Market traders who sell green soybeans and peas shell them by hand, which is slow and takes several people. They need a sheller on wheels that one person can push to a stall, plug in and feed from a crate.

Washed pods go in wet. A typical pod is 50 mm long and weighs 2.8 g; the beans are 8 to 10 mm thick. The beans must come out whole, and leave the machine apart from the hulls and scraps. Crops differ, so the trader must be able to adjust the machine to the pods. Stones and doubled pods do get in.

The machine runs for up to six hours a day in season, outdoors under a roof, among juice and splashes. It is hosed down every evening, and whatever sorts the beans must come out for washing without tools. Everything in the food's path must be fit for food. This is a middle-priced machine for small businesses: cost matters, but it must last for years.

| Need | Target or limit |
|---|---|
| Output | 500 kg of pods an hour |
| Pods tipped in at once | 12 kg |
| Stone among the pods | 6 mm, no damage, setting kept |
| Size, wheels turned any way | 1,100 long, 800 wide, 900 mm high at most |
| Mass | 80 kg at most |
| Supply | one 220 V, 60 Hz single-phase socket, 16 A |
| Moving parts | out of reach of fingers |
| After a power cut | no restart by itself |
| Yearly volume | 300 |

# The design

**What 500 kg an hour means**

500 kg/h of 2.8 g pods is 50 pods a second. I squeeze the beans out between two rollers. They take a pod best by its flat tip, so the pods must arrive end first, in lanes. Eighteen lanes need 50 / 18 × 50 mm = 139 mm/s of roller surface; twelve would need 208. I take eighteen at 26.6 mm pitch, about half a pod's length, which makes a tray 479 mm wide inside.

**Folding the flow under itself**

A tray long enough to line the pods up has a floor of 772 mm, and the sieve's screen is 692 mm. In one row with the roller head they pass 1,500 mm, against the 1,100 allowed. So the pods travel forward on top, the head stands at the front, and a funnel sloping at 50° takes the beans back to a sieve under the tray. Hulls fly out at the front; beans and scraps leave at the rear.

**Rollers that refuse a bean**

Two rollers of radius R with gap g draw in a bean of thickness t only if friction exceeds tan α, where cos α = (R + g/2) / (R + t/2). With 32 mm rollers and a 1 mm gap, an 8 mm bean needs 0.69 and a 2 mm pod tip only 0.25. Rollers of 60 mm would bite the bean at 0.49, too near what wet rubber gives. So the rollers are 32 mm and run wet.

Small rollers bow. The core is therefore 25.4 mm stainless 420 under 3.3 mm of silicone. With 290 N spread over 507 mm between bearings, each core bends 0.12 mm. A 19 mm core would bend 0.38, and the pair would open a 1 mm gap by three quarters.

The tray's lip stands about 16 mm from the lower roller at mid-stroke. A 50 mm pod bridges that slot; a bean squeezed out backward drops through it. Behind the nip two nylon brushes reach 1.3 mm into the roller surfaces and throw the hulls off. They turn at 425 r/min, with tips 7.2 times as fast as the rollers.

**Letting a stone through**

The upper roller's bearings sit in aluminium blocks that slide in the stands. Each block hangs on an adjusting screw, which sets the gap from 0.25 to 3.2 mm. Four springs hold the blocks down: 5.5 N/mm × 13 mm × 4 = 290 N. A stone can lift the roller to a 7 mm gap, at 420 N, and the nuts then find the same setting.

This rules out gearing the rollers directly together. Their centres move by 6.75 mm, while a module 1.5 tooth is 3.4 mm deep. Teeth deep enough for the brief's 6 mm would need module 3 or more, which leaves about eleven teeth on a 33 mm wheel. Instead, an idler on a fixed axis 36 mm above the lower roller stays in mesh, and an Oldham coupling with a bronze spider passes its torque to the upper roller. The coupling takes offsets from 3.75 mm below the idler's axis to 3 mm above.

**Two motors**

With one motor, stopping the feed while the head clears itself would need a clutch. Two 550 W motors of IEC frame 71 do it with a switch. The head motor drives a layshaft by V belt, 50 to 200 mm, and an 18-tooth pinion turns a 66-tooth wheel on the lower roller: 1,700 × 50/200 × 18/66 = 116 r/min, or 194 mm/s. The reverse button, for jams, works only from rest and while held.

**Shaking tray and sieve**

The second motor turns an eccentric shaft at 1,700 × 50/112 = 759 r/min. Two eccentrics of 3.5 mm throw stand opposite each other, so tray and sieve partly balance. Each rides on four links that lean 30°: the tray's throw pods forward, the sieve's throw beans back. The tray moves about 7.5 mm.

The floor is folded into V lanes, with 4 mm rods on the crests. Neighbouring rods differ by 35 mm in length, so a pod lying across two loses one support first and swings into line. The screen has 15 mm holes. Four wing screws hold it, and it slides out to the rear.

Six hours is 273,000 strokes a day, so the tray's welds must be judged for endless life. Its drive lug points roughly along the rod and is joggled into the rod's plane, to spare the bearer most of the twisting. The lug is 28 mm wide, and both bearers are 19.05 mm square tube with a 2 mm wall.

**Making 300 a year**

Press tools would not pay at this volume.
- Frame: 38.1 mm square stainless tube with a 1.2 mm wall, sawn and TIG-welded. Where bolts pass through, sleeves are welded in, since the wall is too thin to clamp or thread.
- Tray, funnel, sieve and covers: 1.21 mm stainless 304 (aluminium 5052 for the gear shroud and the backs of the belt guard and gear cover), laser-cut, folded to one radius and welded. The lane floor is three panels, with seams under rods.
- Lugs, ribs and links: laser-cut plate.
- Stands: 12.7 mm stainless 304, with the bearing seats bored in one set-up. They and their foot bars stay bare. Stainless screws can seize in stainless threads, so those without thread lock go in with food-grade paste.
- Gears: 42CrMo4, hobbed and induction-hardened.
- Pulleys: turned aluminium.
- Roller covers: moulded on their cores, then skimmed true between the core's own bearing seat and centre hole.

Motors, belts, sealed stainless bearings, castors, plastic bushes, bristle tufts, starter and fasteners are bought.

**Putting it together**

1. Weld the frame and fit the castors.
2. Hang the sieve.
3. Fit the motors, eccentric shaft, rods and shaker belt, then the funnel and screen.
4. Build the head on the bench with its right-hand gears, and bolt it to the rails.
5. Add the left-hand gears and the head belt.
6. Hang the tray and pin its rod.
7. Fit the remaining covers and the starter, and wire up.

**Check against the brief**

The changes called for below are not yet in the model that follows; all hold up its release, the tray's slope only if the feed proves to fall short of 500 kg/h, and a fan only if the buyer asks for one.

- Output: to be tested. The rollers can pass 18 × 194/50 × 2.8 g = 196 g/s, or 700 kg/h. I estimate that the tray feeds 380 to 660 kg/h, depending on the pods' friction, so slippery pods may fall short. If they do, the tray must slope more steeply than its 1°, at an angle found by test.
- Whole beans: to be tested, with wet rollers, and also at the 3.2 mm gap, where an 8 mm bean needs a friction of only 0.54 to be drawn in.
- Doubled pods: to be tested, for jams and crushed beans.
- Adjusting to the pods: met, with a gap from 0.25 to 3.2 mm, though it takes spanners. The nip guard will keep a feeler gauge out, so the trader must count the nuts' turns, 1 mm each, up from the blocks' lower stop at 0.25 mm.
- 12 kg at once: missed by estimate, and my main doubt. The bearers carry the weight at a few MPa. What counts is the stress range at the drive lug's weld, where Eurocode 3 allows at most 59 MPa for endless life (detail category 80). With a 1.2 mm bearer wall I estimate 58 MPa empty and 73 with 5 kg aboard, so about 94 with 12. The 2 mm wall raises the bearer's section modulus from 444 to 659 mm³. It also adds 0.4 kg to the tray, or about 3 MPa, so 12 kg makes 97 × 444/659 = 65 MPa, still too much. The front bearer needs a thicker wall or a deeper section, yet to be worked out. The lug is 28 mm wide rather than 24. That makes its weld along the bearer's sides no longer, but leaves 3.5 mm of plate past each end of the weld instead of 1.5; the sum counts on the wall alone. These stresses are estimates, so they must be checked with strain gauges. The program's load on the tray is the same 12 kg, or 118 N. Level with its walls the tray holds about 30 litres, so whether 12 kg of pods fits is to be tested.
- 6 mm stone: the roller lifts to 7 mm and the setting is kept, so that much is met. Whether the silicone stays uncut is to be tested, and so is whether the bearings take the tilt when a stone lifts one end alone. A stone that drops through the slot instead will land among the beans, where it could break a tooth: missed. The sieve pan's floor needs a grid behind the screen's last holes, with a stone tray hung under it, both lifting out without tools; how they hold against the shaking must be worked out. Its 7 mm holes drop a 6 mm stone and hold an 8 mm bean; to be tested.
- Size: met as modelled. 1,005 mm long with the sieve at the end of its stroke, 811 mm high, and 676 mm wide, or 762 with both rear castors turned outward. The nip guard and a steeper tray must keep within the 95 mm of length and 89 mm of height that are left.
- Mass: met by estimate as modelled, but open with the guard and panels called for below. The specification carries 72.3 kg, the sum of the pieces, which leaves 7.7 kg for all the changes. Panels over the frame's four sides and underside, about 0.9 m², would take 9 kg of that in 1.21 mm stainless but 3 in aluminium, so aluminium they must be. To be weighed with them, and the rating corrected. Whether one person can push it to a stall must be tried at that mass.
- Supply: met in running, since each motor's overload relay is set at 4 A and both stay within 8 A. The surge when they start is to be tested on a 16 A socket.
- Fingers: missed. Belts and gears are enclosed, but the head is open in front, where the hulls leave, and above, where a hand can reach the rollers from the tray. The shaker's rods and links run in the open too. Before any sale the head needs a fixed nip guard above and in front, and the frame needs panels round the rods and links. The guard's openings must be worked out to stop fingers yet pass pods and hulls, and tried with wet ones, which may clog the guard. The panels' openings for the sieve and the cables must be worked out too.
- Power cut: met. The starter drops out, and relays and thermal cut-outs are reset by hand.
- Washing: met for the screen as modelled, which comes out without tools. The panels round the rods and links would shut off its two front wing screws, so hooks must hold that end instead. Hosing is to be tested: motors and starter are IP55 and the ball bearings are sealed, but the gear covers are not watertight, and the steel gears rely on their grease.
- Food's path: met. The surfaces that the food runs over are stainless, silicone, nylon and food-grade epoxy. Juice also reaches the stands and their foot bars at the ends of the head, where paint could chip, so both are bare stainless 304, which costs more than painted steel. The bearing blocks there are anodised aluminium, which the mild juice does not attack.
- Separate outlets: met for hulls and large scraps; missed for scraps under 15 mm, which can fall through the screen with the beans. May the trader pick these out, or must a fan blow them off at extra cost, if tests show that it can shift wet ones? The buyer must say. The two rear outlets are only 60 mm apart, so the bean tub must be narrow.
- Years of use: not shown. The lives of the bearings, belts, plastic bushes, brushes and roller covers at six hours a day must be worked out before release.
- Cost: not costed, which must be done for 300 a year before release.

The idler pair is open too. In lifting, the springs let the upper roller grip with at most 420 N × 16 mm = 6.7 Nm, even at a friction of 1. A hard jam that sends it the motor's rated 45 Nm would overload the teeth. So the roller gear needs a shear pin in place of its 5 mm spring pin, sized to carry the 6.7 Nm but to break before the teeth do.

design.py (build123d, millimetres) builds the pieces and their assembly, and ends with product, the parts list, where each made piece names the folder of its shop programs. Its other words: bodies: what moves as one, the first standing still; joins: how the copies of a body hold; joints: a tree, each at 0 in the pose drawn; stops: copies that meet at the end of a range; loops: pins that close a linkage; couples: gears, screws, belts and cables; followers: pushed along until they touch; rolls: how it runs on the floor; springs: their two ends; cables: drawn only; order: each copy with the way it comes from, and how far; show: about six seconds of the product at work; along: threaded on before the wire is fixed; in_place: wound, tied or threaded where it sits; carries: the load of its use; yearly: how many are made in a year; spec: the ratings, loads, sizes and flows of such a product. Part 1 of 3:

FILE: design.py
"""Pod sheller: a shaking lane tray, two rubber rollers with brushes, a funnel and a shaking sieve."""

from math import acos, asin, atan2, cos, degrees, dist, pi, radians, sin, sqrt, tan

from build123d import *


# Stock
SHEET, BEND_R = 1.21, 1.21
PLATE, LINK_T, ROD_T = 3.42, 4.76, 7.94
TUBE, TUBE_WALL, TUBE_R = 38.1, 1.2, 2.5
M6_CLEAR, M8_CLEAR = 6.6, 9
SLEEVE_D, SLEEVE_WALL, SLEEVE_HOLE_D = 12.7, 3, 12.8

# Frame: x across, y back from the front legs, z up from the floor
OUT_X, REAR_Y, MID_Y, NOSE_Y = 280, 600, 205, -135
CASTOR_H, WHEEL_D, WHEEL_W = 190, 160, 38
FOOT_W, FOOT_L, FOOT_HOLE_X, FOOT_HOLE_Y = 100, 114, 35.5, 42  # castor plate 114 x 100, holes 84 x 71
TOP_Z = 620
LOW_Z = CASTOR_H + PLATE
IN_X, LEG_X = OUT_X - TUBE, OUT_X - TUBE / 2
TOP_MID_Z, LOW_MID_Z = TOP_Z - TUBE / 2, LOW_Z + TUBE / 2
LEG_L = TOP_Z - TUBE - LOW_Z
DECK_END_X = 110
TRAIL, CROWN_Z = 40, 175  # the rear castors swivel and have brakes
PEDAL_PIN, PEDAL_L, SHOE, SHOE_R = Vector(23, 169), 88, Vector(74, 164), 5

# Gears: module, teeth, face width, hub length
PINION, WHEEL, BRUSH_GEAR = (1.5, 18, 9, 9), (1.5, 66, 9, 12), (1.5, 37, 9, 9)
ROLLER_GEAR, IDLER = (1.5, 24, 12, 9), (1.5, 24, 13, 5.5)
GEAR_HUB_D, HUB_FILLET, BACKLASH, PIN_D, SPRING_PIN_D = 22, 0.5, 0.13, 5, 5.09
GEAR_X, ROLLER_GEAR_X, BRUSH_GEAR_END = 263.5, 280, 302  # the left-hand gears run inside their cover
POST_D, POST_SEAT_D, POST_HOLE_D, POST_HEAD_D, POST_HEAD_T, POST_PLAY, IDLER_BUSH_L = 11.97, 12.04, 12, 15.875, 2, 0.25, 12
PILLAR_D, PILLAR_BORE, PILLAR_Y, IDLER_PLATE_T, IDLER_PLATE_W = 19.05, 8.1, -18, 6.35, (30, 24)

# Oldham coupling, from the idler to the upper roller
DOG_D, DOG_R, DOG_W, DOG_H, DOG_PLAY = 32, 12, 6, IDLER[3], 0.05
SPIDER_D, SPIDER_T, SPIDER_PLAY, NOTCH_R, NOTCH_FILLET = 38, 5, 0.5, 6.4, 1.6
COUPLING_X, COUPLING_HUB_L = 264, 8
COUPLING_END, COUPLING_PIN_X = COUPLING_X + COUPLING_HUB_L, COUPLING_X + COUPLING_HUB_L / 2
SPIDER_X = COUPLING_END + SPIDER_PLAY
IDLER_END = SPIDER_X + SPIDER_T + SPIDER_PLAY + IDLER[2]
IDLER_PLATE_X, POST_L = IDLER_END + POST_PLAY, IDLER_PLATE_T + POST_PLAY + IDLER_BUSH_L

# Head
ROLLER_D, CORE_D, COVER_L = 32, 25.4, 490
GAP, GAP_MIN, GAP_MAX, GAP_OPEN = 1, 0.25, 3.2, 7  # as set, its range, and as far as a stone can lift the upper roller
BODY_X, STAND_X, STAND_T = 246, 250, 12.7
BRUSH_D, BRUSH_R, TUFT_D, TUFT_TIP_D, TUFT_DEEP = 22.225, 31.5, 4, 6.5, 5  # the bristles reach 1.3 into the rollers' circles
TUFTS, TUFT_PITCH, TUFT_ROWS = 45, 10.8, 3
LAY_D, LAY_ANGLE = 19.05, -12
BORE, SEAT_D, SLIP_D, COLLAR_D = 15, 15.01, 14.98, 18  # m5 seat for sealed bearings 6902
BEARING_D, BEARING_W, BEARING_SEAT_D, SHOULDER_D, LEAD_IN = 28, 7, 28.02, 25, 0.5  # H7 seat, in which the outer ring slides
CONE_D, CONE_ANGLE, PILOT_D, PILOT_DEEP = 4.25, 60, 2, 4  # centre holes ISO 866 A2
WAVE_L = 2.5  # a wave spring behind the bearing takes up 1.5 either way in the stands' spacing
SHORT_END = STAND_X + BEARING_W + 1
GEAR_END, WHEEL_END, ROLLER_GEAR_END = GEAR_X + sum(PINION[2:]), GEAR_X + sum(WHEEL[2:]), ROLLER_GEAR_X + sum(ROLLER_GEAR[2:])
GEAR_PIN_X, WHEEL_PIN_X, ROLLER_PIN_X = GEAR_END - PINION[3] / 2, WHEEL_END - WHEEL[3] / 2, ROLLER_GEAR_END - ROLLER_GEAR[3] / 2
BRUSH_PIN_X = BRUSH_GEAR_END - BRUSH_GEAR[2] - BRUSH_GEAR[3] / 2
PILLAR_L = IDLER_PLATE_X - STAND_X - STAND_T
GEAR_CENTRES = PINION[0] * (PINION[1] + WHEEL[1]) / 2
BRUSH_CENTRES = BRUSH_GEAR[0] * BRUSH_GEAR[1]
LOWER = Vector(-55, 677)  # shaft centres are (y, z)
UPPER = LOWER + (0, ROLLER_D + GAP)
BRUSH_RISE = (ROLLER_D + GAP + BRUSH_CENTRES) / 2
TOP_BRUSH = LOWER + (-sqrt(GEAR_CENTRES**2 - BRUSH_RISE**2), BRUSH_RISE)
LOW_BRUSH = TOP_BRUSH - (0, BRUSH_CENTRES)
LAY = LOWER + Vector(GEAR_CENTRES, 0).rotate(Axis.Z, LAY_ANGLE)
# The idler stays in mesh, in the middle of the upper roller's travel; the coupling passes its torque on, but not its tooth force
IDLER_AT = LOWER + (0, IDLER[0] * (IDLER[1] + ROLLER_GEAR[1]) / 2)
PILLARS = [Vector(PILLAR_Y, shaft.Y) for shaft in (LOWER, IDLER_AT)]
FOOT_BAR_W, FOOT_BAR_H = 19.05, 12.7
STAND_FRONT, STAND_BACK, STAND_FOOT, STAND_TOP = -133, 30, TOP_Z + FOOT_BAR_H, 742
STAND_MID_X = STAND_X + STAND_T / 2
HEEL_Y, HEEL_Z = -5, TOP_Z + 5  # the stand closes the gap behind its foot bar
STAND_BOLTS_Y, CAP_BOLTS_Y = (-122, -20), (-122, -20)
CAP_W, CAP_T, CAP_END = STAND_T, 11.112, 10
WINDOW_W, RELIEF_R = 54, 3.5
BLOCK_W, BLOCK_DOWN, LIP_W, LIP_T = 53.85, 16.2, 60, 3
BLOCK_UP = STAND_TOP - UPPER.Y - (GAP_OPEN - GAP)
WINDOW_Z = UPPER.Y - BLOCK_DOWN - (GAP - GAP_MIN)
SPRING_D, SPRING_WIRE, SPRING_Y, SPRING_HOLE_D, SPRING_HOLE_DEEP = 9, 1.5, 20.5, 9.5, 36  # four springs press the upper roller down with 290 N
SPRING_L = SPRING_HOLE_DEEP + GAP_OPEN - GAP
GAP_SCREW_L, GAP_SCREW_DEEP = 45, 10
COVER_X, COVER_Y, COVER_Z = -307, (-140, 10), (633, 757)
COVER_DEEP, COVER_TOP_DEEP = 33, 39
COVER_BOLTS_Y, BRACKET_Y, BRACKET_Z = (-75, -45), (-87, 34), (588, 700)

# Belt drives: section XPZ, grooves to ISO 4183
MOTOR_PD, LAY_PD, SHAKER_PD = 50, 200, 112
RIM_W, GROOVE_W, GROOVE_DEEP, GROOVE_OVER = 14, 8.5, 11, 2
PULLEY_HUB_D, PULLEY_HUB_L, MOTOR_HUB_D, MOTOR_HUB_L = 28, 10, 31, 14
BELT_X, SHAKER_BELT_X = 299, 125
PULLEY_END = BELT_X + RIM_W / 2 + PULLEY_HUB_L

# Motors: IEC frame 71, shaft 14 x 30, key 5, feet 112 x 90
MOTOR_H, MOTOR_A, MOTOR_B, MOTOR_C, MOTOR_FOOT_T = 71, 112, 90, 45, 8
MOTOR_SHAFT_D, MOTOR_SHAFT_L, KEY_W, KEY_TOP, KEYWAY_TOP = 14, 30, 5, 9, 9.3
MOTOR_REACH = MOTOR_SHAFT_L - RIM_W / 2  # shaft shoulder to belt
BED_W, BED_L, BED_SLOT, FEET_W, FEET_L, MOTOR_STUD_L = 110, 212, 24, 106, 134, 20
BED_X = -MOTOR_C - MOTOR_B / 2
MOTOR, MOTOR_2 = Vector(131.5, 314.5), Vector(REAR_Y - PLATE - MOTOR_H, 504.5)

# The head motor swings on its floor: up to take the belt, down to tighten it by as much as 21
SWING_PIN, SWING_CLAMP, SWING_UP, SWING_DOWN = Vector(80, 222), Vector(182, 198), 6, 14
SWING_X, RIB_X, SWING_EDGE = BELT_X - MOTOR_REACH + BED_X, 39, 10

# Motor cover, from the head motor's shaft shoulder; its roof and front wall stand out far enough for the largest motor to swing
HOOD_X, HOOD_W, HOOD_H, HOOD_FRONT, HOOD_BACK, HOOD_FLANGE, SEAT_W = -190, 154, 205, -118.5, 138.5, 30, 44
HOOD_WALL, HOOD_LEDGE, HOOD_NOTCH, HOOD_NOTCH_Y = HOOD_BACK - HOOD_FLANGE, 24, 16, -45
HOOD_STUDS = [(BED_X - 21, HOOD_FRONT + 16, 0), (BED_X - 21, HOOD_BACK - 16, 0), (HOOD_X + HOOD_NOTCH + 20, HOOD_WALL - HOOD_LEDGE / 2, HOOD_H - SHEET / 2)]

# Belt guard
GUARD_X, GUARD_W, GUARD_R, GUARD_TAPER, GUARD_STRAIGHT = OUT_X + SHEET + PLATE, 44, 112, 10, 412
GUARD_ANGLE = degrees(atan2((MOTOR - LAY).Y, (MOTOR - LAY).X))
TAB_W, TAB_L, TAB_OUT = 24, 22, 17
TAB_ANGLES = [GUARD_ANGLE + way * (90 - GUARD_TAPER) for way in (-1, 1)]
TAB_WAYS = [Vector(1, 0).rotate(Axis.Z, angle) for angle in TAB_ANGLES]
TAB_LINES = [LAY.dot(way) + GUARD_R + SHEET + TAB_OUT for way in TAB_WAYS]
RAIL_TABS = [Vector((line - TOP_MID_Z * way.Y) / way.X, TOP_MID_Z) for way, line in zip(TAB_WAYS, TAB_LINES)]
LEG_TAB = Vector(TUBE / 2, (TAB_LINES[0] - TUBE / 2 * TAB_WAYS[0].X) / TAB_WAYS[0].Y)
GUARD_EYES = [*zip(RAIL_TABS, TAB_ANGLES), (LEG_TAB, TAB_ANGLES[0])]
SHROUD_W, SHROUD_Y, SHROUD_Z = 15.5, (-120, -12, 28), (TOP_Z + 2, STAND_TOP - 1)

# Tray, from the underside of its lip
LIP_Y, LIP_Z, TRAY_TILT = -27, 690, 1
LANES, PANEL_LANES, LANE, LANE_ANGLE, FLOOR_L = 18, 6, 26.6, 35, 772
RIM, RIM_FRONT, RIM_REAR, SKIRT = 28, 68, 106, 3
DIVIDER_D, DIVIDER_L = 4, (610, 645)
BEARER, BEARER_WALL, EAR_LAND, EAR_FLARE = 19.05, 2, 3, 10
WALL_X = LANES * LANE / 2
FOLD_DROP = (BEND_R + SHEET / 2) * (1 / cos(radians(LANE_ANGLE)) - 1)
LANE_DEEP = LANE / 2 * tan(radians(LANE_ANGLE))
CREST_Z = LANE_DEEP + SHEET - 2 * FOLD_DROP
RIM_SLOPE = (RIM_REAR - RIM_FRONT) / (FLOOR_L + RIM)
TRAY = Pos(0, LIP_Y, LIP_Z) * Rot(TRAY_TILT, 0, 0)

# Funnel, from the middle of its top edge
FUNNEL = Pos(0, -66, 650) * Rot(-50, 0, 0)
FUNNEL_TOP_X, FUNNEL_LEFT_X, FUNNEL_RIGHT_X, FUNNEL_L, FUNNEL_WALL = 240, -148, 20, 392, 32
FUNNEL_EDGES = [((-FUNNEL_TOP_X, 0), (FUNNEL_LEFT_X, FUNNEL_L)), ((FUNNEL_RIGHT_X, FUNNEL_L), (FUNNEL_TOP_X, 0))]
FLAP_X, FLAP_W, FLAP_Y, FLAP_Z, FLAP_L, HOLDER_W, HOLDER_LAP = -158, 174, 245, 352, 24, 198, 30
STRAP_W, STRAP_T, STRAP_L, STRAP_END, STRAP_EDGE = 19.05, 3.175, 62, 9, 8

# Sieve
SIEVE_X, SIEVE_Y, SIEVE_TOP = (-190, 27), 166, 342
PAN_L, PAN_SIDE_Z, VALLEY_X, VALLEY_Z, PAN_END_Y, PAN_STEP_Z = 634, 288, -147, 272, 178, 299
SCREEN_Y, SCREEN_L, SCREEN_Z, SCREEN_WALL, SCREEN_PLAY = 168, 692, 310, 21, 0.15
MESH_D, MESH_PITCH, MESH_ROW, MESH_COUNT, MESH_Y = 15, 21, 19, (9, 12), 310  # two staggered grids
WINGS_Y, WING_Z, WING_SCREW_L, CLINCH_D = (350, 740), 322, 8, 8.7
SADDLE_EAR, SADDLE_DEEP = 12, 15
SIEVE_MID_X, PAN_W = sum(SIEVE_X) / 2, SIEVE_X[1] - SIEVE_X[0] - 2 * SHEET
SCREEN_W = PAN_W - 2 * SCREEN_PLAY

# Links and shaker: the tray's links lean back and throw the pods forward, the sieve's lean forward
LINK_L, LINK_W, LINK_LEAN = 65, 20, 30
LUG_W, LUG_H, BUSH_D, BUSH_L, BUSH_FLANGE, BUSH_PLAY = 24, 21, 10, 8.5, 1, 0.25
LINK_OFF = BUSH_PLAY + BUSH_FLANGE  # from a lug to its link or rod
TRAY_LUG_X = 155
THROW, CRANK_ANGLE = 3.5, 65
HANGER_H, HANGER_NOSE, HANGER_HORN = 32, 37, 10
CRANK = Vector(535, LOW_Z - HANGER_H / 2)
CRANK_X, HANGER_X = (-125, 132), (-100, 80)
UNIT_BOLTS, UNIT_FLANGE, UNIT_L, UNIT_RING_R = 53, 6.5, 20.5, 12  # flange bearing KFL002
ECCENTRIC_D, ECCENTRIC_SEAT, ECCENTRIC_HUB_D, ECCENTRIC_HUB_L = 25.01, 8, 28, 10  # k5 for bearing 6805
BIG_END_D, BIG_END_W, BIG_END_SEAT_D, BIG_END_LIP_D = 37, 7, 36.99, 34  # M7 seat
BIG_END_R, SMALL_END_R, ROD_W, ROD_CLAMP_X, ROD_X = 26, 12, 20, 36, (-60, 50)
DRIVE_HOLE_D, SHOULDER_L = 6.2, 10
DRIVE_LUG_L, DRIVE_LUG_ANGLE, DRIVE_LUG_TIP = 60, 45, 3  # from the middle of the bearer, over its corner
DRIVE_LUG_W = 28
JOGGLE, JOGGLE_X, JOGGLE_ANGLE, JOGGLE_R = LINK_OFF + (PLATE + ROD_T) / 2, 17, 20, 4.5
SIEVE_PIN = Vector(275, 228)
LINK_RUN, LINK_RISE = LINK_L * sin(radians(LINK_LEAN)), LINK_L * cos(radians(LINK_LEAN))
SIEVE_FEET = [Vector(y + TUBE / 2, LOW_Z + TUBE + LUG_H) for y in (MID_Y, REAR_Y)]
SIEVE_HEADS = [foot + (-LINK_RUN, LINK_RISE) for foot in SIEVE_FEET]
SADDLES_Y = [head.X + LUG_H for head in SIEVE_HEADS]
BEARERS_Y = [(y + TUBE + LUG_H + LINK_RUN - LIP_Y - (BEARER + LUG_H) * sin(radians(TRAY_TILT))) / cos(radians(TRAY_TILT)) for y in (TUBE, REAR_Y)]
TRAY_PINS = [Vector(*list((TRAY * Pos(0, y, -BEARER - LUG_H)).position)[1:]) for y in BEARERS_Y]
TRAY_FEET = [pin - (LINK_RUN, LINK_RISE) for pin in TRAY_PINS]
TRAY_FOOT_RISE = (TRAY_FEET[1].Y - TRAY_FEET[0].Y) / 2  # the front feet lie so far under their rail's middle, the rear ones over it
FRONT_BEARER = TRAY_PINS[0] + Vector(0, LUG_H + BEARER / 2).rotate(Axis.Z, TRAY_TILT)
ROD_PINS = [SIEVE_PIN, FRONT_BEARER + Vector(DRIVE_LUG_L, 0).rotate(Axis.Z, TRAY_TILT - DRIVE_LUG_ANGLE)]
BIG_ENDS = [CRANK + Vector(way * THROW, 0).rotate(Axis.Z, CRANK_ANGLE) for way in (-1, 1)]
SIEVE_ROD_L, TRAY_ROD_L = [(pin - end).length for pin, end in zip(ROD_PINS, BIG_ENDS)]
FIN_X = ROD_X[0] - LINK_OFF - PLATE
FIN_H = VALLEY_Z + (FIN_X - VALLEY_X) * (PAN_SIDE_Z - VALLEY_Z) / (SIEVE_X[1] - SHEET / 2 - VALLEY_X) - SHEET / 2 - SIEVE_PIN.Y

# Box round the shaker belt
BOX, BOX_W, BOX_H = Vector(534, 331), 128, 438
BOX_X, STANDOFF_D, STANDOFF_L, STANDOFF_SPAN = 106.5, 8.7, 30, 140

# Starter, earth stud and plug
STARTER_Y, STARTER_H, STARTER_DEEP, STARTER_BOLTS, STARTER_TAP, EARTH_Y = 215, 130, 81, 50, 14, 300
PLUG, PLUG_L = Vector(60, 790, 22), 130

BASE = (Align.CENTER, Align.CENTER, Align.MIN)
HANGS = (Align.CENTER, Align.CENTER, Align.MAX)


def across(x, centre=(0, 0), turn=0, way=1):
    """The place of a piece whose z axis runs across the machine, to the right or (way -1) to the left."""
    centre = Vector(centre)
    return Pos(x, centre.X, centre.Y) * Location(Plane.YZ) * Rot(0, 0, turn) * Rot(90 - 90 * way, 0, 0)


def heading(start, end):
    return degrees(atan2((end - start).Y, (end - start).X))


def flange(start, end, height, angle=90, over=0, cut=(0, 0)):
    """A bend with its flange, on an edge that runs clockwise round a panel on the XY plane."""
    length, edge = dist(start, end), Plane(start, x_dir=Vector(end) - Vector(start), z_dir=(0, 0, 1))
    axis = Axis((0, 0, SHEET + BEND_R), (1, 0, 0))
    with BuildPart() as leaf:
        with BuildSketch():
            Polygon((-over, 0), (length + over, 0), (length + over - cut[1], height), (cut[0] - over, height), align=None)
        extrude(amount=SHEET)
    with BuildPart() as fold:
        with BuildSketch(Plane.XZ):
            Rectangle(length, SHEET, align=Align.MIN)
        revolve(axis=axis, revolution_arc=angle)
        add(leaf.part.rotate(axis, angle))
    return edge.location * fold.part


def folded(points, length):
    """Sheet folded along a middle line in the XZ plane, running back along y."""
    with BuildPart() as part:
        with BuildSketch(Plane.XZ):
            with BuildLine():
                FilletPolyline(*points, radius=BEND_R + SHEET / 2)
            trace(line_width=SHEET)
        extrude(amount=-length)
    return part.part


def turned(*points):
    """A round piece from its half section, (radius, z)."""
    with BuildPart() as part:
        with BuildSketch(Plane.XZ):
            Polygon(*points, align=None)
        revolve(axis=Axis.Z)
    return part.part


def cross_hole(z):
    """Drills the pin hole along x through the piece that is being built."""
    with Locations(Plane.YZ.shift_origin((0, 0, z))):
        Hole(PIN_D / 2)


def handed(part, way):
    return part if way > 0 else mirror(part, Plane.XZ)


# Frame

def make_tube(length, holes_x=(), holes_y=(), size=TUBE, wall=TUBE_WALL):
    """Square tube along z, with holes for sleeves along x at (y, z) and along y at (x, z)."""
    with BuildPart() as tube:
        with BuildSketch():
            RectangleRounded(size, size, TUBE_R)
            offset(amount=-wall, mode=Mode.SUBTRACT)
        extrude(amount=length)
        for plane, holes in ((Plane.YZ, holes_x), (Plane.XZ, holes_y)):
            for hole in holes:
                with Locations(plane * Pos(*hole)):
                    Hole(SLEEVE_HOLE_D / 2)
    return tube.part


def make_tube_sleeve():
    """Welded in at each bolt, so that the tube is not crushed"""
    return make_ring(SLEEVE_D, SLEEVE_D - 2 * SLEEVE_WALL, TUBE)


def make_leg():
    return make_tube(LEG_L)


GUARD_LEG_HOLES = [(0, LEG_TAB.Y - LOW_Z)]


def make_guard_leg():
    return make_tube(LEG_L, GUARD_LEG_HOLES)


def make_side_rail():
    return make_tube(REAR_Y - TUBE)


def make_cross_rail():
    return make_tube(2 * IN_X)


TOP_RAIL_L = REAR_Y + TUBE - NOSE_Y
STAND_HOLES = {way: [(way * (STAND_MID_X - LEG_X), y - NOSE_Y) for y in STAND_BOLTS_Y] for way in (-1, 1)}

LEFT_RAIL_HOLES = [(0, y - NOSE_Y) for y in COVER_BOLTS_Y]
RIGHT_RAIL_HOLES = [(0, y - NOSE_Y) for y in (*[tab.X for tab in RAIL_TABS], STARTER_Y - STARTER_BOLTS / 2, STARTER_Y + STARTER_BOLTS / 2)]


def make_left_top_rail():
    return make_tube(TOP_RAIL_L, LEFT_RAIL_HOLES, STAND_HOLES[-1])


def make_right_top_rail():
    return make_tube(TOP_RAIL_L, RIGHT_RAIL_HOLES, STAND_HOLES[1])


def strap_place(start, end):
    """A funnel strap stands edgewise on a funnel wall, and is bolted to the front of the funnel rail."""
    wall = Plane(FUNNEL * Plane(start, x_dir=Vector(end) - Vector(start), z_dir=(0, 0, 1)).location * Pos(0, SHEET + BEND_R) * Rot(-90, 0, 0))
    out = wall.z_dir
    side = Vector(out.X, 0, out.Z)
    x = (wall.origin.dot(out) - (TUBE - STRAP_T) * out.Y - TOP_MID_Z * out.Z + STRAP_EDGE * side.length) / out.X
    up = Vector(-out.Z / out.X, 0, 1)
    return Plane((x, TUBE, TOP_MID_Z), x_dir=up, z_dir=(0, -1, 0)).location


STRAPS = [strap_place(*edge) for edge in FUNNEL_EDGES]
FUNNEL_RAIL_HOLES = [(0, place.position.X + IN_X) for place in STRAPS]


def make_funnel_rail():
    return make_tube(2 * IN_X, FUNNEL_RAIL_HOLES)


def make_foot_plate(thickness=PLATE):
    with BuildPart() as plate:
        with BuildSketch():
            RectangleRounded(FOOT_W, FOOT_L, 8)
            with GridLocations(2 * FOOT_HOLE_X, 2 * FOOT_HOLE_Y, 2, 2):
                Circle(M8_CLEAR / 2, mode=Mode.SUBTRACT)
        extrude(amount=thickness)
    return plate.part

def make_deck():
    with BuildPart() as deck:
        Box(IN_X + DECK_END_X, MID_Y - TUBE, SHEET, align=Align.MIN)
    return deck.part


def make_motor_bed():
    """About the shaker motor's shaft shoulder; the slots run along the belt"""
    with BuildPart() as bed:
        with BuildSketch(), Locations((BED_X, 0)):
            RectangleRounded(BED_W, BED_L, 3)
            with GridLocations(MOTOR_B, MOTOR_A, 2, 2):
                SlotCenterToCenter(BED_SLOT, M6_CLEAR, rotation=90, mode=Mode.SUBTRACT)
        extrude(amount=PLATE)
    return bed.part


def make_motor_floor():
    """Carries the head motor on four studs"""
    with BuildPart() as floor:
        with BuildSketch():
            RectangleRounded(FEET_W, FEET_L, 3)
        extrude(amount=-PLATE)
    return floor.part


def swing_arc(point, way):
    """The arc that a point runs through about the motor's pivot: on the motor (way 1), or on the frame as the motor sees it (-1)."""
    return CenterArc(SWING_PIN, (point - SWING_PIN).length, heading(SWING_PIN, point) + way * SWING_UP, -way * (SWING_UP + SWING_DOWN), mode=Mode.PRIVATE)


def make_motor_rib():
    """Drawn in (y, z); welded under the motor floor, with the pivot hole and the clamping slot"""
    front, back, top = SWING_PIN.X - SWING_EDGE, SWING_CLAMP.X + 14, MOTOR.Y - MOTOR_H - PLATE
    waist, bottom = SWING_PIN.Y - SWING_EDGE, SWING_CLAMP.Y - 2 * SWING_EDGE
    with BuildLine():
        arc = swing_arc(SWING_CLAMP, -1)
    with BuildPart() as rib:
        with BuildSketch():
            Polygon((front, top), (front, waist), (back - 45, waist), (back - 28, bottom), (back - 6, bottom), (back, waist), (back, top), align=None)
            SlotArc(arc, M6_CLEAR, mode=Mode.SUBTRACT)
            with Locations(SWING_PIN):
                Circle(M6_CLEAR / 2, mode=Mode.SUBTRACT)
        extrude(amount=PLATE)
    return rib.part


def make_motor_cheek():
    """Drawn in (y, z); welded between the two front cross rails"""
    low, high = SWING_CLAMP.Y - SWING_EDGE, SWING_CLAMP.Y + SWING_EDGE
    with BuildPart() as cheek:
        with BuildSketch():
            Polygon((TUBE, LOW_Z), (SWING_PIN.X, LOW_Z), (SWING_CLAMP.X - SWING_EDGE, low), (MID_Y, low), (MID_Y, high),
                    (SWING_CLAMP.X - SWING_EDGE, high), (SWING_PIN.X + SWING_EDGE, LOW_Z + TUBE), (TUBE, LOW_Z + TUBE), align=None)
            with Locations(SWING_PIN, SWING_CLAMP):
                Circle(M6_CLEAR / 2, mode=Mode.SUBTRACT)
        extrude(amount=PLATE)
    return cheek.part


def make_cover_seat():
    """Carries a stud of the motor cover."""
    with BuildPart() as seat:
        with BuildSketch():
            RectangleRounded(BED_W, SEAT_W, 3)
        extrude(amount=-PLATE)
    return seat.part


def make_eye_plate(width, length, hole, thickness):
    """A flat with one round end about its eye, and its foot toward -x."""
    with BuildPart() as plate:
        with BuildSketch():
            Circle(width / 2)
            Rectangle(length, width, align=(Align.MAX, Align.CENTER))
            Circle(hole / 2, mode=Mode.SUBTRACT)
        extrude(amount=thickness)
    return plate.part


def make_link_lug():
    return make_eye_plate(LUG_W, LUG_H, DRIVE_HOLE_D, PLATE)


def make_foot_lug(rise):
    """Its foot is as wide as the rail and welded into both its corners, so that the side walls take the link's force"""
    with BuildPart() as lug:
        with BuildSketch():
            Circle(LUG_W / 2)
            Polygon((0, LUG_W / 2), (-LUG_H, rise + TUBE / 2), (-LUG_H, rise - TUBE / 2), (0, -LUG_W / 2), align=None)
            Circle(DRIVE_HOLE_D / 2, mode=Mode.SUBTRACT)
        extrude(amount=PLATE)
    return lug.part


def make_sieve_foot_lug():
    return make_foot_lug(0)


def make_tray_foot_lug():
    return make_foot_lug(TRAY_FOOT_RISE)


def make_drive_lug():
    """Points along the tray's rod and is joggled into its plane, so that the rod does not twist the bearer"""
    knee, middle = JOGGLE_X + JOGGLE / tan(radians(JOGGLE_ANGLE)), PLATE / 2
    with BuildPart() as lug:
        with BuildSketch(Plane.XZ):
            with BuildLine():
                FilletPolyline((0, middle), (-JOGGLE_X, middle), (-knee, middle + JOGGLE), (DRIVE_LUG_TIP - DRIVE_LUG_L, middle + JOGGLE), radius=JOGGLE_R + middle)
            trace(line_width=PLATE)
        extrude(amount=DRIVE_LUG_W / 2, both=True)
        Cylinder(DRIVE_LUG_W / 2, PLATE, align=BASE)
        Hole(DRIVE_HOLE_D / 2)
        with BuildSketch(), Locations((-DRIVE_LUG_L, 0)):
            RectangleRounded(BEARER, BEARER, TUBE_R, rotation=DRIVE_LUG_ANGLE)
        extrude(amount=JOGGLE + PLATE, mode=Mode.SUBTRACT)
    return lug.part


def make_guard_tab():
    return make_eye_plate(TAB_W, TAB_L, M6_CLEAR, PLATE)


def strap_ends(way):
    return sorted((way * STRAP_END, -way * STRAP_L))


def make_funnel_strap(way):
    """Angle bar along x, about its bolt hole"""
    start, end = strap_ends(way)
    with BuildPart() as strap:
        with BuildSketch(Plane.YZ.offset(start)), Locations((STRAP_EDGE - STRAP_W, 0)):
            Rectangle(STRAP_W, STRAP_T, align=Align.MIN)
            Rectangle(STRAP_T, STRAP_W, align=Align.MIN)
        extrude(amount=end - start)
        Hole(M6_CLEAR / 2)
    return strap.part


def make_left_funnel_strap():
    return make_funnel_strap(-1)


def make_right_funnel_strap():
    return make_funnel_strap(1)


def make_hanger():
    """Carries a flange bearing of the eccentric shaft, and is welded round three sides of the rail"""
    rail, half = REAR_Y - CRANK.X, HANGER_H / 2
    back, top = rail + TUBE + HANGER_HORN, half + TUBE
    with BuildPart() as hanger:
        with BuildSketch():
            Polygon((-HANGER_NOSE, -half), (rail, -half), (back, half - HANGER_HORN), (back, top), (rail - HANGER_HORN, top), (half, half), (-HANGER_NOSE, half), align=None)
            with Locations((rail, half)):
                Rectangle(TUBE + 0.2, TUBE, align=Align.MIN, mode=Mode.SUBTRACT)
            fillet(vertices().group_by(Axis.X)[0], 8)
            Circle(BORE / 2 + 1.5, mode=Mode.SUBTRACT)
            with GridLocations(UNIT_BOLTS, 0, 2, 1):
                Circle(M6_CLEAR / 2, mode=Mode.SUBTRACT)
        extrude(amount=PLATE)
    return hanger.part


# Head

STAND_SEATS = [LOWER, TOP_BRUSH, LOW_BRUSH, LAY]
STAND_TAP_DEEP, STAND_DRILL_DEEP = 13, 16
SEAT_DEEP = {-1: BEARING_W + WAVE_L, 1: BEARING_W}  # the right stand locates the shafts; on the left their bearings float


def lead_in(piece):
    """Chamfers the mouths of the bearing seats, which open on the piece's underside."""
    chamfer([edge for edge in piece.edges().group_by(Axis.Z)[0].filter_by(GeomType.CIRCLE) if abs(2 * edge.radius - BEARING_SEAT_D) < 0.01], LEAD_IN)


def make_stand(way, window=WINDOW_W):
    """Drawn in (y, z), from its inner face outward."""
    with BuildPart() as stand:
        with BuildSketch():
            Polygon((STAND_FRONT, STAND_FOOT), (HEEL_Y, STAND_FOOT), (HEEL_Y, HEEL_Z), (STAND_BACK, HEEL_Z), (STAND_BACK, LOWER.Y),
                    (CAP_BOLTS_Y[1] + CAP_END, STAND_TOP), (STAND_FRONT, STAND_TOP), align=None)
            with Locations((UPPER.X, WINDOW_Z)):
                Rectangle(window, STAND_TOP - WINDOW_Z, align=(Align.CENTER, Align.MIN), mode=Mode.SUBTRACT)
            with Locations((UPPER.X, WINDOW_Z + RELIEF_R)):
                SlotCenterToCenter(WINDOW_W, 2 * RELIEF_R, mode=Mode.SUBTRACT)
            with Locations(*STAND_SEATS):
                Circle(SHOULDER_D / 2, mode=Mode.SUBTRACT)
            if way < 0:
                with Locations(*PILLARS):
                    Circle(4, mode=Mode.SUBTRACT)  # M8, for the idler plate's pillars
        extrude(amount=STAND_T)
        with Locations(*STAND_SEATS):
            Cylinder(BEARING_SEAT_D / 2, SEAT_DEEP[way], align=BASE, mode=Mode.SUBTRACT)
        lead_in(stand)
        with Locations(*[Pos(y, STAND_FOOT, STAND_T / 2) * Rot(90, 0, 0) for y in STAND_BOLTS_Y], *[Pos(y, STAND_TOP, STAND_T / 2) * Rot(-90, 0, 0) for y in CAP_BOLTS_Y]):
            Hole(3, STAND_TAP_DEEP)  # M6
            Hole(2.5, STAND_DRILL_DEEP)
    return handed(stand.part, way)


def make_left_stand():
    return make_stand(-1)


def make_right_stand():
    return make_stand(1)


FOOT_BAR_HOLE_X = (FOOT_BAR_W - STAND_T) / 2
FOOT_BAR_END = STAND_BOLTS_Y[0] - NOSE_Y
FOOT_BAR_SPAN, CAP_SPAN = STAND_BOLTS_Y[1] - STAND_BOLTS_Y[0], CAP_BOLTS_Y[1] - CAP_BOLTS_Y[0]


def make_foot_bar():
    with BuildPart() as bar:
        Box(FOOT_BAR_W, FOOT_BAR_SPAN + 2 * FOOT_BAR_END, FOOT_BAR_H, align=BASE)
        with Locations((FOOT_BAR_HOLE_X, 0)), GridLocations(0, FOOT_BAR_SPAN, 1, 2):
            Hole(M6_CLEAR / 2)
    return bar.part


CAP_Y = sum(CAP_BOLTS_Y) / 2


def make_top_bar():
    with BuildPart() as bar:
        Box(CAP_W, CAP_SPAN + 2 * CAP_END, CAP_T, align=BASE)
        with Locations(*[(0, y - CAP_Y) for y in (*CAP_BOLTS_Y, UPPER.X)]):
            Hole(M6_CLEAR / 2)
    return bar.part


def make_bearing_block():
    """Slides in the stand's window and hangs on its gap screw; its lip bears on the stand's inner face"""
    with BuildPart() as block:
        with Locations((0, (BLOCK_UP - BLOCK_DOWN) / 2)):
            Box(BLOCK_W, BLOCK_UP + BLOCK_DOWN, STAND_T, align=BASE)
            Box(LIP_W, BLOCK_UP + BLOCK_DOWN, LIP_T, align=HANGS)
        Hole(SHOULDER_D / 2)
        with Locations((0, 0, -LIP_T)):
            Cylinder(BEARING_SEAT_D / 2, LIP_T + BEARING_W + WAVE_L, align=BASE, mode=Mode.SUBTRACT)
        lead_in(block)
        with Locations(Pos(0, BLOCK_UP, STAND_T / 2) * Rot(-90, 0, 0)):
            Hole(3, BLOCK_UP)  # M6
            with GridLocations(2 * SPRING_Y, 0, 2, 1):
                Hole(SPRING_HOLE_D / 2, SPRING_HOLE_DEEP)
    return block.part


def make_block_spring():
    return make_ring(SPRING_D, SPRING_D - 2 * SPRING_WIRE, SPRING_L)


def journal(body_d, end):
    """Half section of one end of a head shaft, from its tip to its body, (radius, z)."""
    seat = [(SEAT_D / 2, STAND_X), (COLLAR_D / 2, STAND_X), (COLLAR_D / 2, BODY_X), (body_d / 2, BODY_X)]
    if end == SHORT_END:
        return [(SEAT_D / 2 - 0.5, end), (SEAT_D / 2, end - 0.5)] + seat
    return [(SLIP_D / 2 - 0.5, end), (SLIP_D / 2, end - 0.5), (SLIP_D / 2, SHORT_END + 1), (SEAT_D / 2, SHORT_END)] + seat


def make_shaft(body_d, left, right, pins):
    with BuildPart() as shaft:
        add(turned((0, -left), *[(r, -z) for r, z in journal(body_d, left)], *journal(body_d, right)[::-1], (0, right)))
        for z in pins:
            cross_hole(z)
    return shaft.part


# body diameter, left and right end, pin holes
LOWER_CORE = (CORE_D, ROLLER_GEAR_END, WHEEL_END, (-ROLLER_PIN_X, WHEEL_PIN_X))
UPPER_CORE = (CORE_D, COUPLING_END, SHORT_END, (-COUPLING_PIN_X,))
UPPER_BRUSH_SHAFT = (BRUSH_D, BRUSH_GEAR_END, GEAR_END, (-BRUSH_PIN_X, GEAR_PIN_X))
LOWER_BRUSH_SHAFT = (BRUSH_D, BRUSH_GEAR_END, SHORT_END, (-BRUSH_PIN_X,))
LAYSHAFT = (LAY_D, SHORT_END, PULLEY_END, (GEAR_PIN_X, PULLEY_END - PULLEY_HUB_L / 2))
# Each row stands a third of a pitch on from the last, so that the whole roller is swept
TUFT_PLACES = [Rot(0, 0, row * 360 / TUFT_ROWS) * Pos(BRUSH_D / 2, 0, (i - TUFTS / 2 + (row + 0.5) / TUFT_ROWS) * TUFT_PITCH) * Rot(0, 90, 0)
               for row in range(TUFT_ROWS) for i in range(TUFTS)]


def make_core(body_d, left, right, pins):
    """Each end has a centre hole, true to its bearing seat, for the centre that carries it while its cover is skimmed."""
    with BuildPart() as core:
        add(make_shaft(body_d, left, right, pins))
        with Locations(Pos(0, 0, right), Pos(0, 0, -left) * Rot(180, 0, 0)):
            CounterSinkHole(PILOT_D / 2, CONE_D / 2, PILOT_DEEP, CONE_ANGLE)
    return core.part


def make_lower_core():
    return make_core(*LOWER_CORE)


def make_upper_core():
    return make_core(*UPPER_CORE)


def make_layshaft():
    return make_shaft(*LAYSHAFT)


def make_brush_shaft(sizes):
    with BuildPart() as shaft:
        add(make_shaft(*sizes))
        with Locations(*TUFT_PLACES):
            Hole(TUFT_D / 2, TUFT_DEEP)
    return shaft.part


def make_upper_brush_shaft():
    return make_brush_shaft(UPPER_BRUSH_SHAFT)


def make_lower_brush_shaft():
    return make_brush_shaft(LOWER_BRUSH_SHAFT)


def make_roller_cover(stock=0):
    """Vulcanised oversize onto its core, then skimmed true on the core's journals"""
    with BuildPart() as cover:
        Cylinder(ROLLER_D / 2 + stock, COVER_L)
        Hole(CORE_D / 2)
    return cover.part


def involute(angle):
    return tan(angle) - angle


def polar(r, angle):
    return r * cos(angle), r * sin(angle)


def dogs(plane):
    """Raises a coupling's two dogs, along the plane's x, on the piece that is being built."""
    with BuildSketch(plane) as pair:
        Circle(DOG_D / 2)
        Rectangle(DOG_D, DOG_W, mode=Mode.INTERSECT)
        Rectangle(2 * DOG_R, DOG_W, mode=Mode.SUBTRACT)
    extrude(pair.sketch, amount=DOG_H)


def make_gear(module, teeth, face, hub, pinned=True):
    """Involute spur gear, 20 degrees, with a tooth on +x; its hub has the pin hole along x, or is cut down to two dogs."""
    pitch_r = module * teeth / 2
    base_r, root_r, tip_r = pitch_r * cos(radians(20)), pitch_r - 1.25 * module, pitch_r + module
    start_r = max(base_r, root_r)
    radii = [start_r + (tip_r - start_r) * (i / 4) ** 1.5 for i in range(5)]
    half = [BACKLASH / -2 / pitch_r + pi / 2 / teeth + involute(radians(20)) - involute(acos(base_r / r)) for r in radii]
    with BuildPart() as gear:
        with BuildSketch():
            with BuildLine():
                for middle in [2 * pi * i / teeth for i in range(teeth)]:
                    for way in (-1, 1):
                        Spline([polar(r, middle + way * a) for r, a in zip(radii, half)])
                        if start_r > root_r:
                            Line(polar(root_r, middle + way * half[0]), polar(start_r, middle + way * half[0]))
                    RadiusArc(polar(tip_r, middle + half[-1]), polar(tip_r, middle - half[-1]), tip_r)
                    RadiusArc(polar(root_r, middle + 2 * pi / teeth - half[0]), polar(root_r, middle + half[0]), root_r)
            make_face()
        extrude(amount=face)
        if pinned:
            Cylinder(GEAR_HUB_D / 2, face + hub, align=BASE)
            fillet(edges().filter_by(GeomType.CIRCLE).filter_by_position(Axis.Z, face - 1, face + 1).sort_by(SortBy.RADIUS)[0], HUB_FILLET)
            cross_hole(face + hub / 2)
        else:
            dogs(Plane.XY.offset(face))
        Hole(BORE / 2)
    return gear.part


def make_pinion():
    return make_gear(*PINION)


def make_gear_wheel():
    return make_gear(*WHEEL)


def make_brush_gear():
    return make_gear(*BRUSH_GEAR)


def make_roller_gear():
    return make_gear(*ROLLER_GEAR)


def make_idler():
    return make_gear(*IDLER, pinned=False)


def make_coupling_hub():
    """Pinned to the upper core"""
    with BuildPart() as hub:
        Cylinder(DOG_D / 2, COUPLING_HUB_L, align=BASE)
        dogs(Plane((0, 0, COUPLING_HUB_L), x_dir=(0, 1, 0), z_dir=(0, 0, 1)))
        Hole(BORE / 2)
        cross_hole(COUPLING_HUB_L / 2)
    return hub.part


def make_coupling_spider():
    """Slides along x on the idler's dogs, and along y on the hub's"""
    with BuildPart() as spider:
        with BuildSketch():
            Circle(SPIDER_D / 2)
            with PolarLocations(NOTCH_R + SPIDER_D / 2, 4):
                RectangleRounded(SPIDER_D, DOG_W + 2 * DOG_PLAY, NOTCH_FILLET, mode=Mode.SUBTRACT)
        extrude(amount=SPIDER_T)
    return spider.part


def make_idler_plate():
    """Drawn in (y, z); stands on two pillars on the left stand, and holds the idler's post from outside"""
    with BuildPart() as plate:
        with BuildSketch():
            for end, width in zip((IDLER_AT, PILLARS[0]), IDLER_PLATE_W):
                SlotCenterPoint((end + PILLARS[1]) / 2, end, width)
            with Locations(*PILLARS):
                Circle(PILLAR_BORE / 2, mode=Mode.SUBTRACT)
            with Locations(IDLER_AT):
                Circle(POST_HOLE_D / 2, mode=Mode.SUBTRACT)
        extrude(amount=IDLER_PLATE_T)
    return plate.part

def make_plate_pillar():
    return make_ring(PILLAR_D, PILLAR_BORE, PILLAR_L)


# Half section of the idler's post, from its tip to its head, (radius, z)
POST_LINE = [(POST_D / 2 - 0.3, POST_L), (POST_D / 2, POST_L - 0.3), (POST_D / 2, IDLER_PLATE_T + POST_PLAY), (POST_SEAT_D / 2, IDLER_PLATE_T), (POST_SEAT_D / 2, 0)]


def make_idler_post():
    """Pressed into the idler plate up to its head; the idler's bush runs on it"""
    return turned((0, POST_L), *POST_LINE, (POST_HEAD_D / 2, 0), (POST_HEAD_D / 2, -POST_HEAD_T), (0, -POST_HEAD_T))


def meshed(centre, teeth, mate, mate_teeth, mate_turn, near):
    """The turn, closest to near, at which a gear's tooth gap faces its mate's tooth."""
    line, step = heading(mate, centre), 360 / teeth
    turn = line + 180 - step / 2 + (line - mate_turn) * mate_teeth / teeth
    return turn + step * round((near - turn) / step)


# Belt drives

def groove(pitch_d):
    """The V groove's section, (radius, z), about the belt's plane."""
    slope = tan(radians(17 if pitch_d <= 80 else 19))
    top, bottom = GROOVE_W / 2 + GROOVE_OVER * slope, GROOVE_W / 2 - (GROOVE_DEEP - GROOVE_OVER) * slope
    r = pitch_d / 2 + GROOVE_OVER
    return [(r, -top), (r - GROOVE_DEEP, -bottom), (r - GROOVE_DEEP, bottom), (r, top)]


def make_pulley(pitch_d, hub_d, hub_l, bore):
    r, end = pitch_d / 2 + GROOVE_OVER, -RIM_W / 2 - hub_l
    return turned((bore / 2, end), (hub_d / 2, end), (hub_d / 2, -RIM_W / 2), (r, -RIM_W / 2), *groove(pitch_d), (r, RIM_W / 2), (bore / 2, RIM_W / 2))


PULLEY_PIN_Z, SET_SCREW_Z = -(RIM_W + PULLEY_HUB_L) / 2, -(RIM_W + MOTOR_HUB_L) / 2


def make_pinned_pulley(pitch_d):
    with BuildPart() as pulley:
        add(make_pulley(pitch_d, PULLEY_HUB_D, PULLEY_HUB_L, BORE))
        cross_hole(PULLEY_PIN_Z)
    return pulley.part


def make_head_pulley():
    return make_pinned_pulley(LAY_PD)


def make_shaker_pulley():
    return make_pinned_pulley(SHAKER_PD)

def make_motor_pulley():
    with BuildPart() as pulley:
        add(make_pulley(MOTOR_PD, MOTOR_HUB_D, MOTOR_HUB_L, MOTOR_SHAFT_D))
        Box(KEYWAY_TOP, KEY_W, 2 * MOTOR_SHAFT_L, align=(Align.MIN, Align.CENTER, Align.CENTER), mode=Mode.SUBTRACT)
        with Locations(Pos(MOTOR_HUB_D / 2, 0, SET_SCREW_Z) * Rot(0, 90, 0)):
            Hole(2, MOTOR_HUB_D / 2)  # M4
    return pulley.part


def guard_side(radius):
    """Where one straight of the belt guard starts and ends."""
    start = Vector(0, radius).rotate(Axis.Z, -GUARD_TAPER)
    return start, start + Vector(GUARD_STRAIGHT, 0).rotate(Axis.Z, -GUARD_TAPER)


def guard_line(radius):
    start, end = guard_side(radius)
    with BuildLine() as line:
        Line(end, start)
        ThreePointArc(start, (-radius, 0), (start.X, -start.Y))
        Line((start.X, -start.Y), (end.X, -end.Y))
    return line.line


def make_guard_rim():
    with BuildPart() as rim:
        with BuildSketch():
            trace(guard_line(GUARD_R + SHEET / 2), line_width=SHEET)
        extrude(amount=GUARD_W)
    return rim.part


GUARD_CORNER = guard_side(GUARD_R + SHEET)[1]
GUARD_ENDS = (GUARD_CORNER.X, GUARD_CORNER.Y), (GUARD_CORNER.X, -GUARD_CORNER.Y)


def guard_outline():
    with BuildSketch() as outline:
        with BuildLine():
            add(guard_line(GUARD_R + SHEET))
            Line(*GUARD_ENDS)
        make_face()
    return outline.sketch


def make_guard_face():
    with BuildPart() as face:
        extrude(guard_outline(), amount=SHEET, dir=(0, 0, 1))
        add(flange(*GUARD_ENDS, GUARD_W - BEND_R))
    return face.part


def make_guard_back():
    """Drawn in (y, z); shuts the guard's dark inner side, clamped under its tabs"""
    outline = Pos(LAY) * Rot(0, 0, GUARD_ANGLE) * guard_outline()
    front, bottom, top = SHROUD_Y[0] - 2, TOP_Z - TUBE, SHROUD_Z[1] + 2
    with BuildLine():
        arc = swing_arc(MOTOR, 1)
    with BuildPart() as back:
        with BuildSketch():
            add(outline)
            Polygon((front, bottom), (LAY.X, bottom), (LAY.X, top), (front, top), align=None)
            with Locations(*[Pos(eye) * Rot(0, 0, angle) for eye, angle in GUARD_EYES]):
                Circle(TAB_W / 2)
                Rectangle(TAB_L, TAB_W, align=(Align.MAX, Align.CENTER))
                Circle(M6_CLEAR / 2, mode=Mode.SUBTRACT)
            with Locations(LOWER, TOP_BRUSH):
                Circle(GEAR_HUB_D / 2 + 2, mode=Mode.SUBTRACT)
            with Locations(LAY):
                Circle(PULLEY_HUB_D / 2 + 2, mode=Mode.SUBTRACT)
            SlotArc(arc, MOTOR_PD + 2 * GROOVE_OVER + 3, mode=Mode.SUBTRACT)
        extrude(amount=SHEET)
    return back.part


def make_gear_shroud():
    """Runs round the right-hand gears, from the guard's back to the stand"""
    (front, ridge, back), (bottom, top) = SHROUD_Y, SHROUD_Z
    return folded([(front, bottom), (front, top), (ridge, top), (back, LOWER.Y), (back, bottom)], SHROUD_W)


def make_gear_cover():
    fold = SHEET + BEND_R
    front, back, bottom, top = COVER_Y[0] + fold, COVER_Y[1] - fold, COVER_Z[0] + fold, COVER_Z[1] - fold
    with BuildPart() as cover:
        with BuildSketch():
            Polygon((front, bottom), (back, bottom), (back, top), (front, top), align=None)
        extrude(amount=SHEET)
        add(flange((front, bottom), (front, top), COVER_DEEP, over=1))
        add(flange((front, top), (back, top), COVER_TOP_DEEP, over=1))
        add(flange((back, top), (back, bottom), COVER_DEEP, over=1))
        add(flange((back, bottom), (front, bottom), COVER_DEEP, over=1))
    return cover.part


def make_gear_back():
    """Shuts the gear cover's dark inner side, so that only bare shafts and a smooth hub cross to the stand; its foot is clamped to the rail"""
    x, foot, step = COVER_X + SHEET + BEND_R + COVER_DEEP + 0.5 + SHEET / 2, -OUT_X - SHEET / 2, TOP_Z + SHEET
    with BuildPart() as back:
        with Locations((0, COVER_Y[0])):
            add(folded([(x, COVER_Z[1] - 2), (x, step), (foot, step), (foot, BRACKET_Z[0])], COVER_Y[1] - COVER_Y[0]))
        with BuildSketch(Plane.YZ):
            with Locations(LOWER, TOP_BRUSH, LOW_BRUSH):
                Circle(BORE / 2 + 2.5)
            with Locations(*PILLARS):
                Circle(PILLAR_D / 2 + 2)
            with Locations((UPPER.X, UPPER.Y - GAP + (GAP_MIN + GAP_OPEN) / 2)):
                SlotCenterToCenter(GAP_OPEN - GAP_MIN, DOG_D + 3, rotation=90)
            with Locations(*[(y, TOP_MID_Z) for y in COVER_BOLTS_Y]):
                Circle(M6_CLEAR / 2)
        extrude(amount=-COVER_X, dir=(-1, 0, 0), mode=Mode.SUBTRACT)
    return back.part


def make_cover_bracket():
    """Lies on the left top rail, and holds the gear cover from below and behind"""
    (front, back), (bottom, top), edge = BRACKET_Y, BRACKET_Z, COVER_Y[1]
    with BuildPart() as bracket:
        with BuildSketch():
            Polygon((front, bottom), (back, bottom), (back, TOP_Z), (edge + 12, top), (edge, top), (edge, COVER_Z[0]), (front, COVER_Z[0]), align=None)
            with Locations(*[(y, TOP_MID_Z) for y in COVER_BOLTS_Y]):
                Circle(M6_CLEAR / 2, mode=Mode.SUBTRACT)
        extrude(amount=PLATE)
    return bracket.part


def make_hood_half(line, studs):
    """Its x runs back across the motor."""
    with BuildPart() as half:
        add(folded(line, HOOD_W))
        with Locations(*[(y, HOOD_X + HOOD_W - x, z) for x, y, z in studs]):
            Cylinder(M6_CLEAR / 2, 4 * SHEET, mode=Mode.SUBTRACT)
    return half.part


def make_motor_cover():
    """The roof's left edge is cut back, so that it passes under the funnel when it is lifted off its studs."""
    front = HOOD_FRONT + HOOD_FLANGE
    with BuildPart() as cover:
        add(make_hood_half([(HOOD_FRONT, SHEET / 2), (front, SHEET / 2), (front, HOOD_H), (HOOD_WALL, HOOD_H)], HOOD_STUDS[::2]))
        with BuildSketch(Plane.XY.offset(HOOD_H)):
            Polygon((HOOD_NOTCH_Y - HOOD_NOTCH, HOOD_W), (HOOD_NOTCH_Y, HOOD_W - HOOD_NOTCH), (HOOD_WALL, HOOD_W - HOOD_NOTCH), (HOOD_WALL, HOOD_W), align=None)
        extrude(amount=SHEET, both=True, mode=Mode.SUBTRACT)
    return cover.part


def make_motor_cover_back():
    """Stays on when the cover is drawn out forward"""
    top = HOOD_H - SHEET
    return make_hood_half([(HOOD_WALL - HOOD_LEDGE, top), (HOOD_WALL, top), (HOOD_WALL, SHEET / 2), (HOOD_BACK, SHEET / 2)], HOOD_STUDS[1:2])


def make_box_plate():
    """Welded to the rear rails, between the shaker's pulleys and their bearings"""
    with BuildPart() as plate:
        with BuildSketch():
            Rectangle(2 * (REAR_Y - BOX.X), BOX_H)
            with Locations(MOTOR_2 - BOX):
                SlotCenterToCenter(BED_SLOT, MOTOR_HUB_D + 4, rotation=90, mode=Mode.SUBTRACT)
            with Locations(CRANK - BOX):
                Circle(PULLEY_HUB_D / 2 + 4, mode=Mode.SUBTRACT)
            with GridLocations(0, STANDOFF_SPAN, 1, 2):
                Circle(STANDOFF_D / 2, mode=Mode.SUBTRACT)
        extrude(amount=SHEET)
    return plate.part


def make_box_cover():
    """Shuts the shaker belt in"""
    fold = SHEET + BEND_R
    x, y = BOX_W / 2 - fold, BOX_H / 2 - fold
    corners = [(-x, -y), (-x, y), (x, y), (x, -y)]
    with BuildPart() as cover:
        Box(2 * x, 2 * y, SHEET, align=BASE)
        with GridLocations(0, STANDOFF_SPAN, 1, 2):
            Hole(M6_CLEAR / 2)
        for start, end in zip(corners, corners[1:] + corners[:1]):
            add(flange(start, end, STANDOFF_L - fold - 0.5, over=1))
    return cover.part


# Tray, funnel and sieve

def make_lane_floor():
    """One of three panels, whose seams lie under dividers"""
    valley, half = SHEET / 2 - FOLD_DROP, PANEL_LANES * LANE / 2
    line = [Vector(i * LANE / 2 - half, valley if i % 2 else valley + LANE_DEEP) for i in range(2 * PANEL_LANES + 1)]
    short = SHEET * sin(radians(LANE_ANGLE)) / LANE
    return folded([line[0] + (line[1] - line[0]) * short, *line[1:-1], line[-1] + (line[-2] - line[-1]) * short], FLOOR_L)
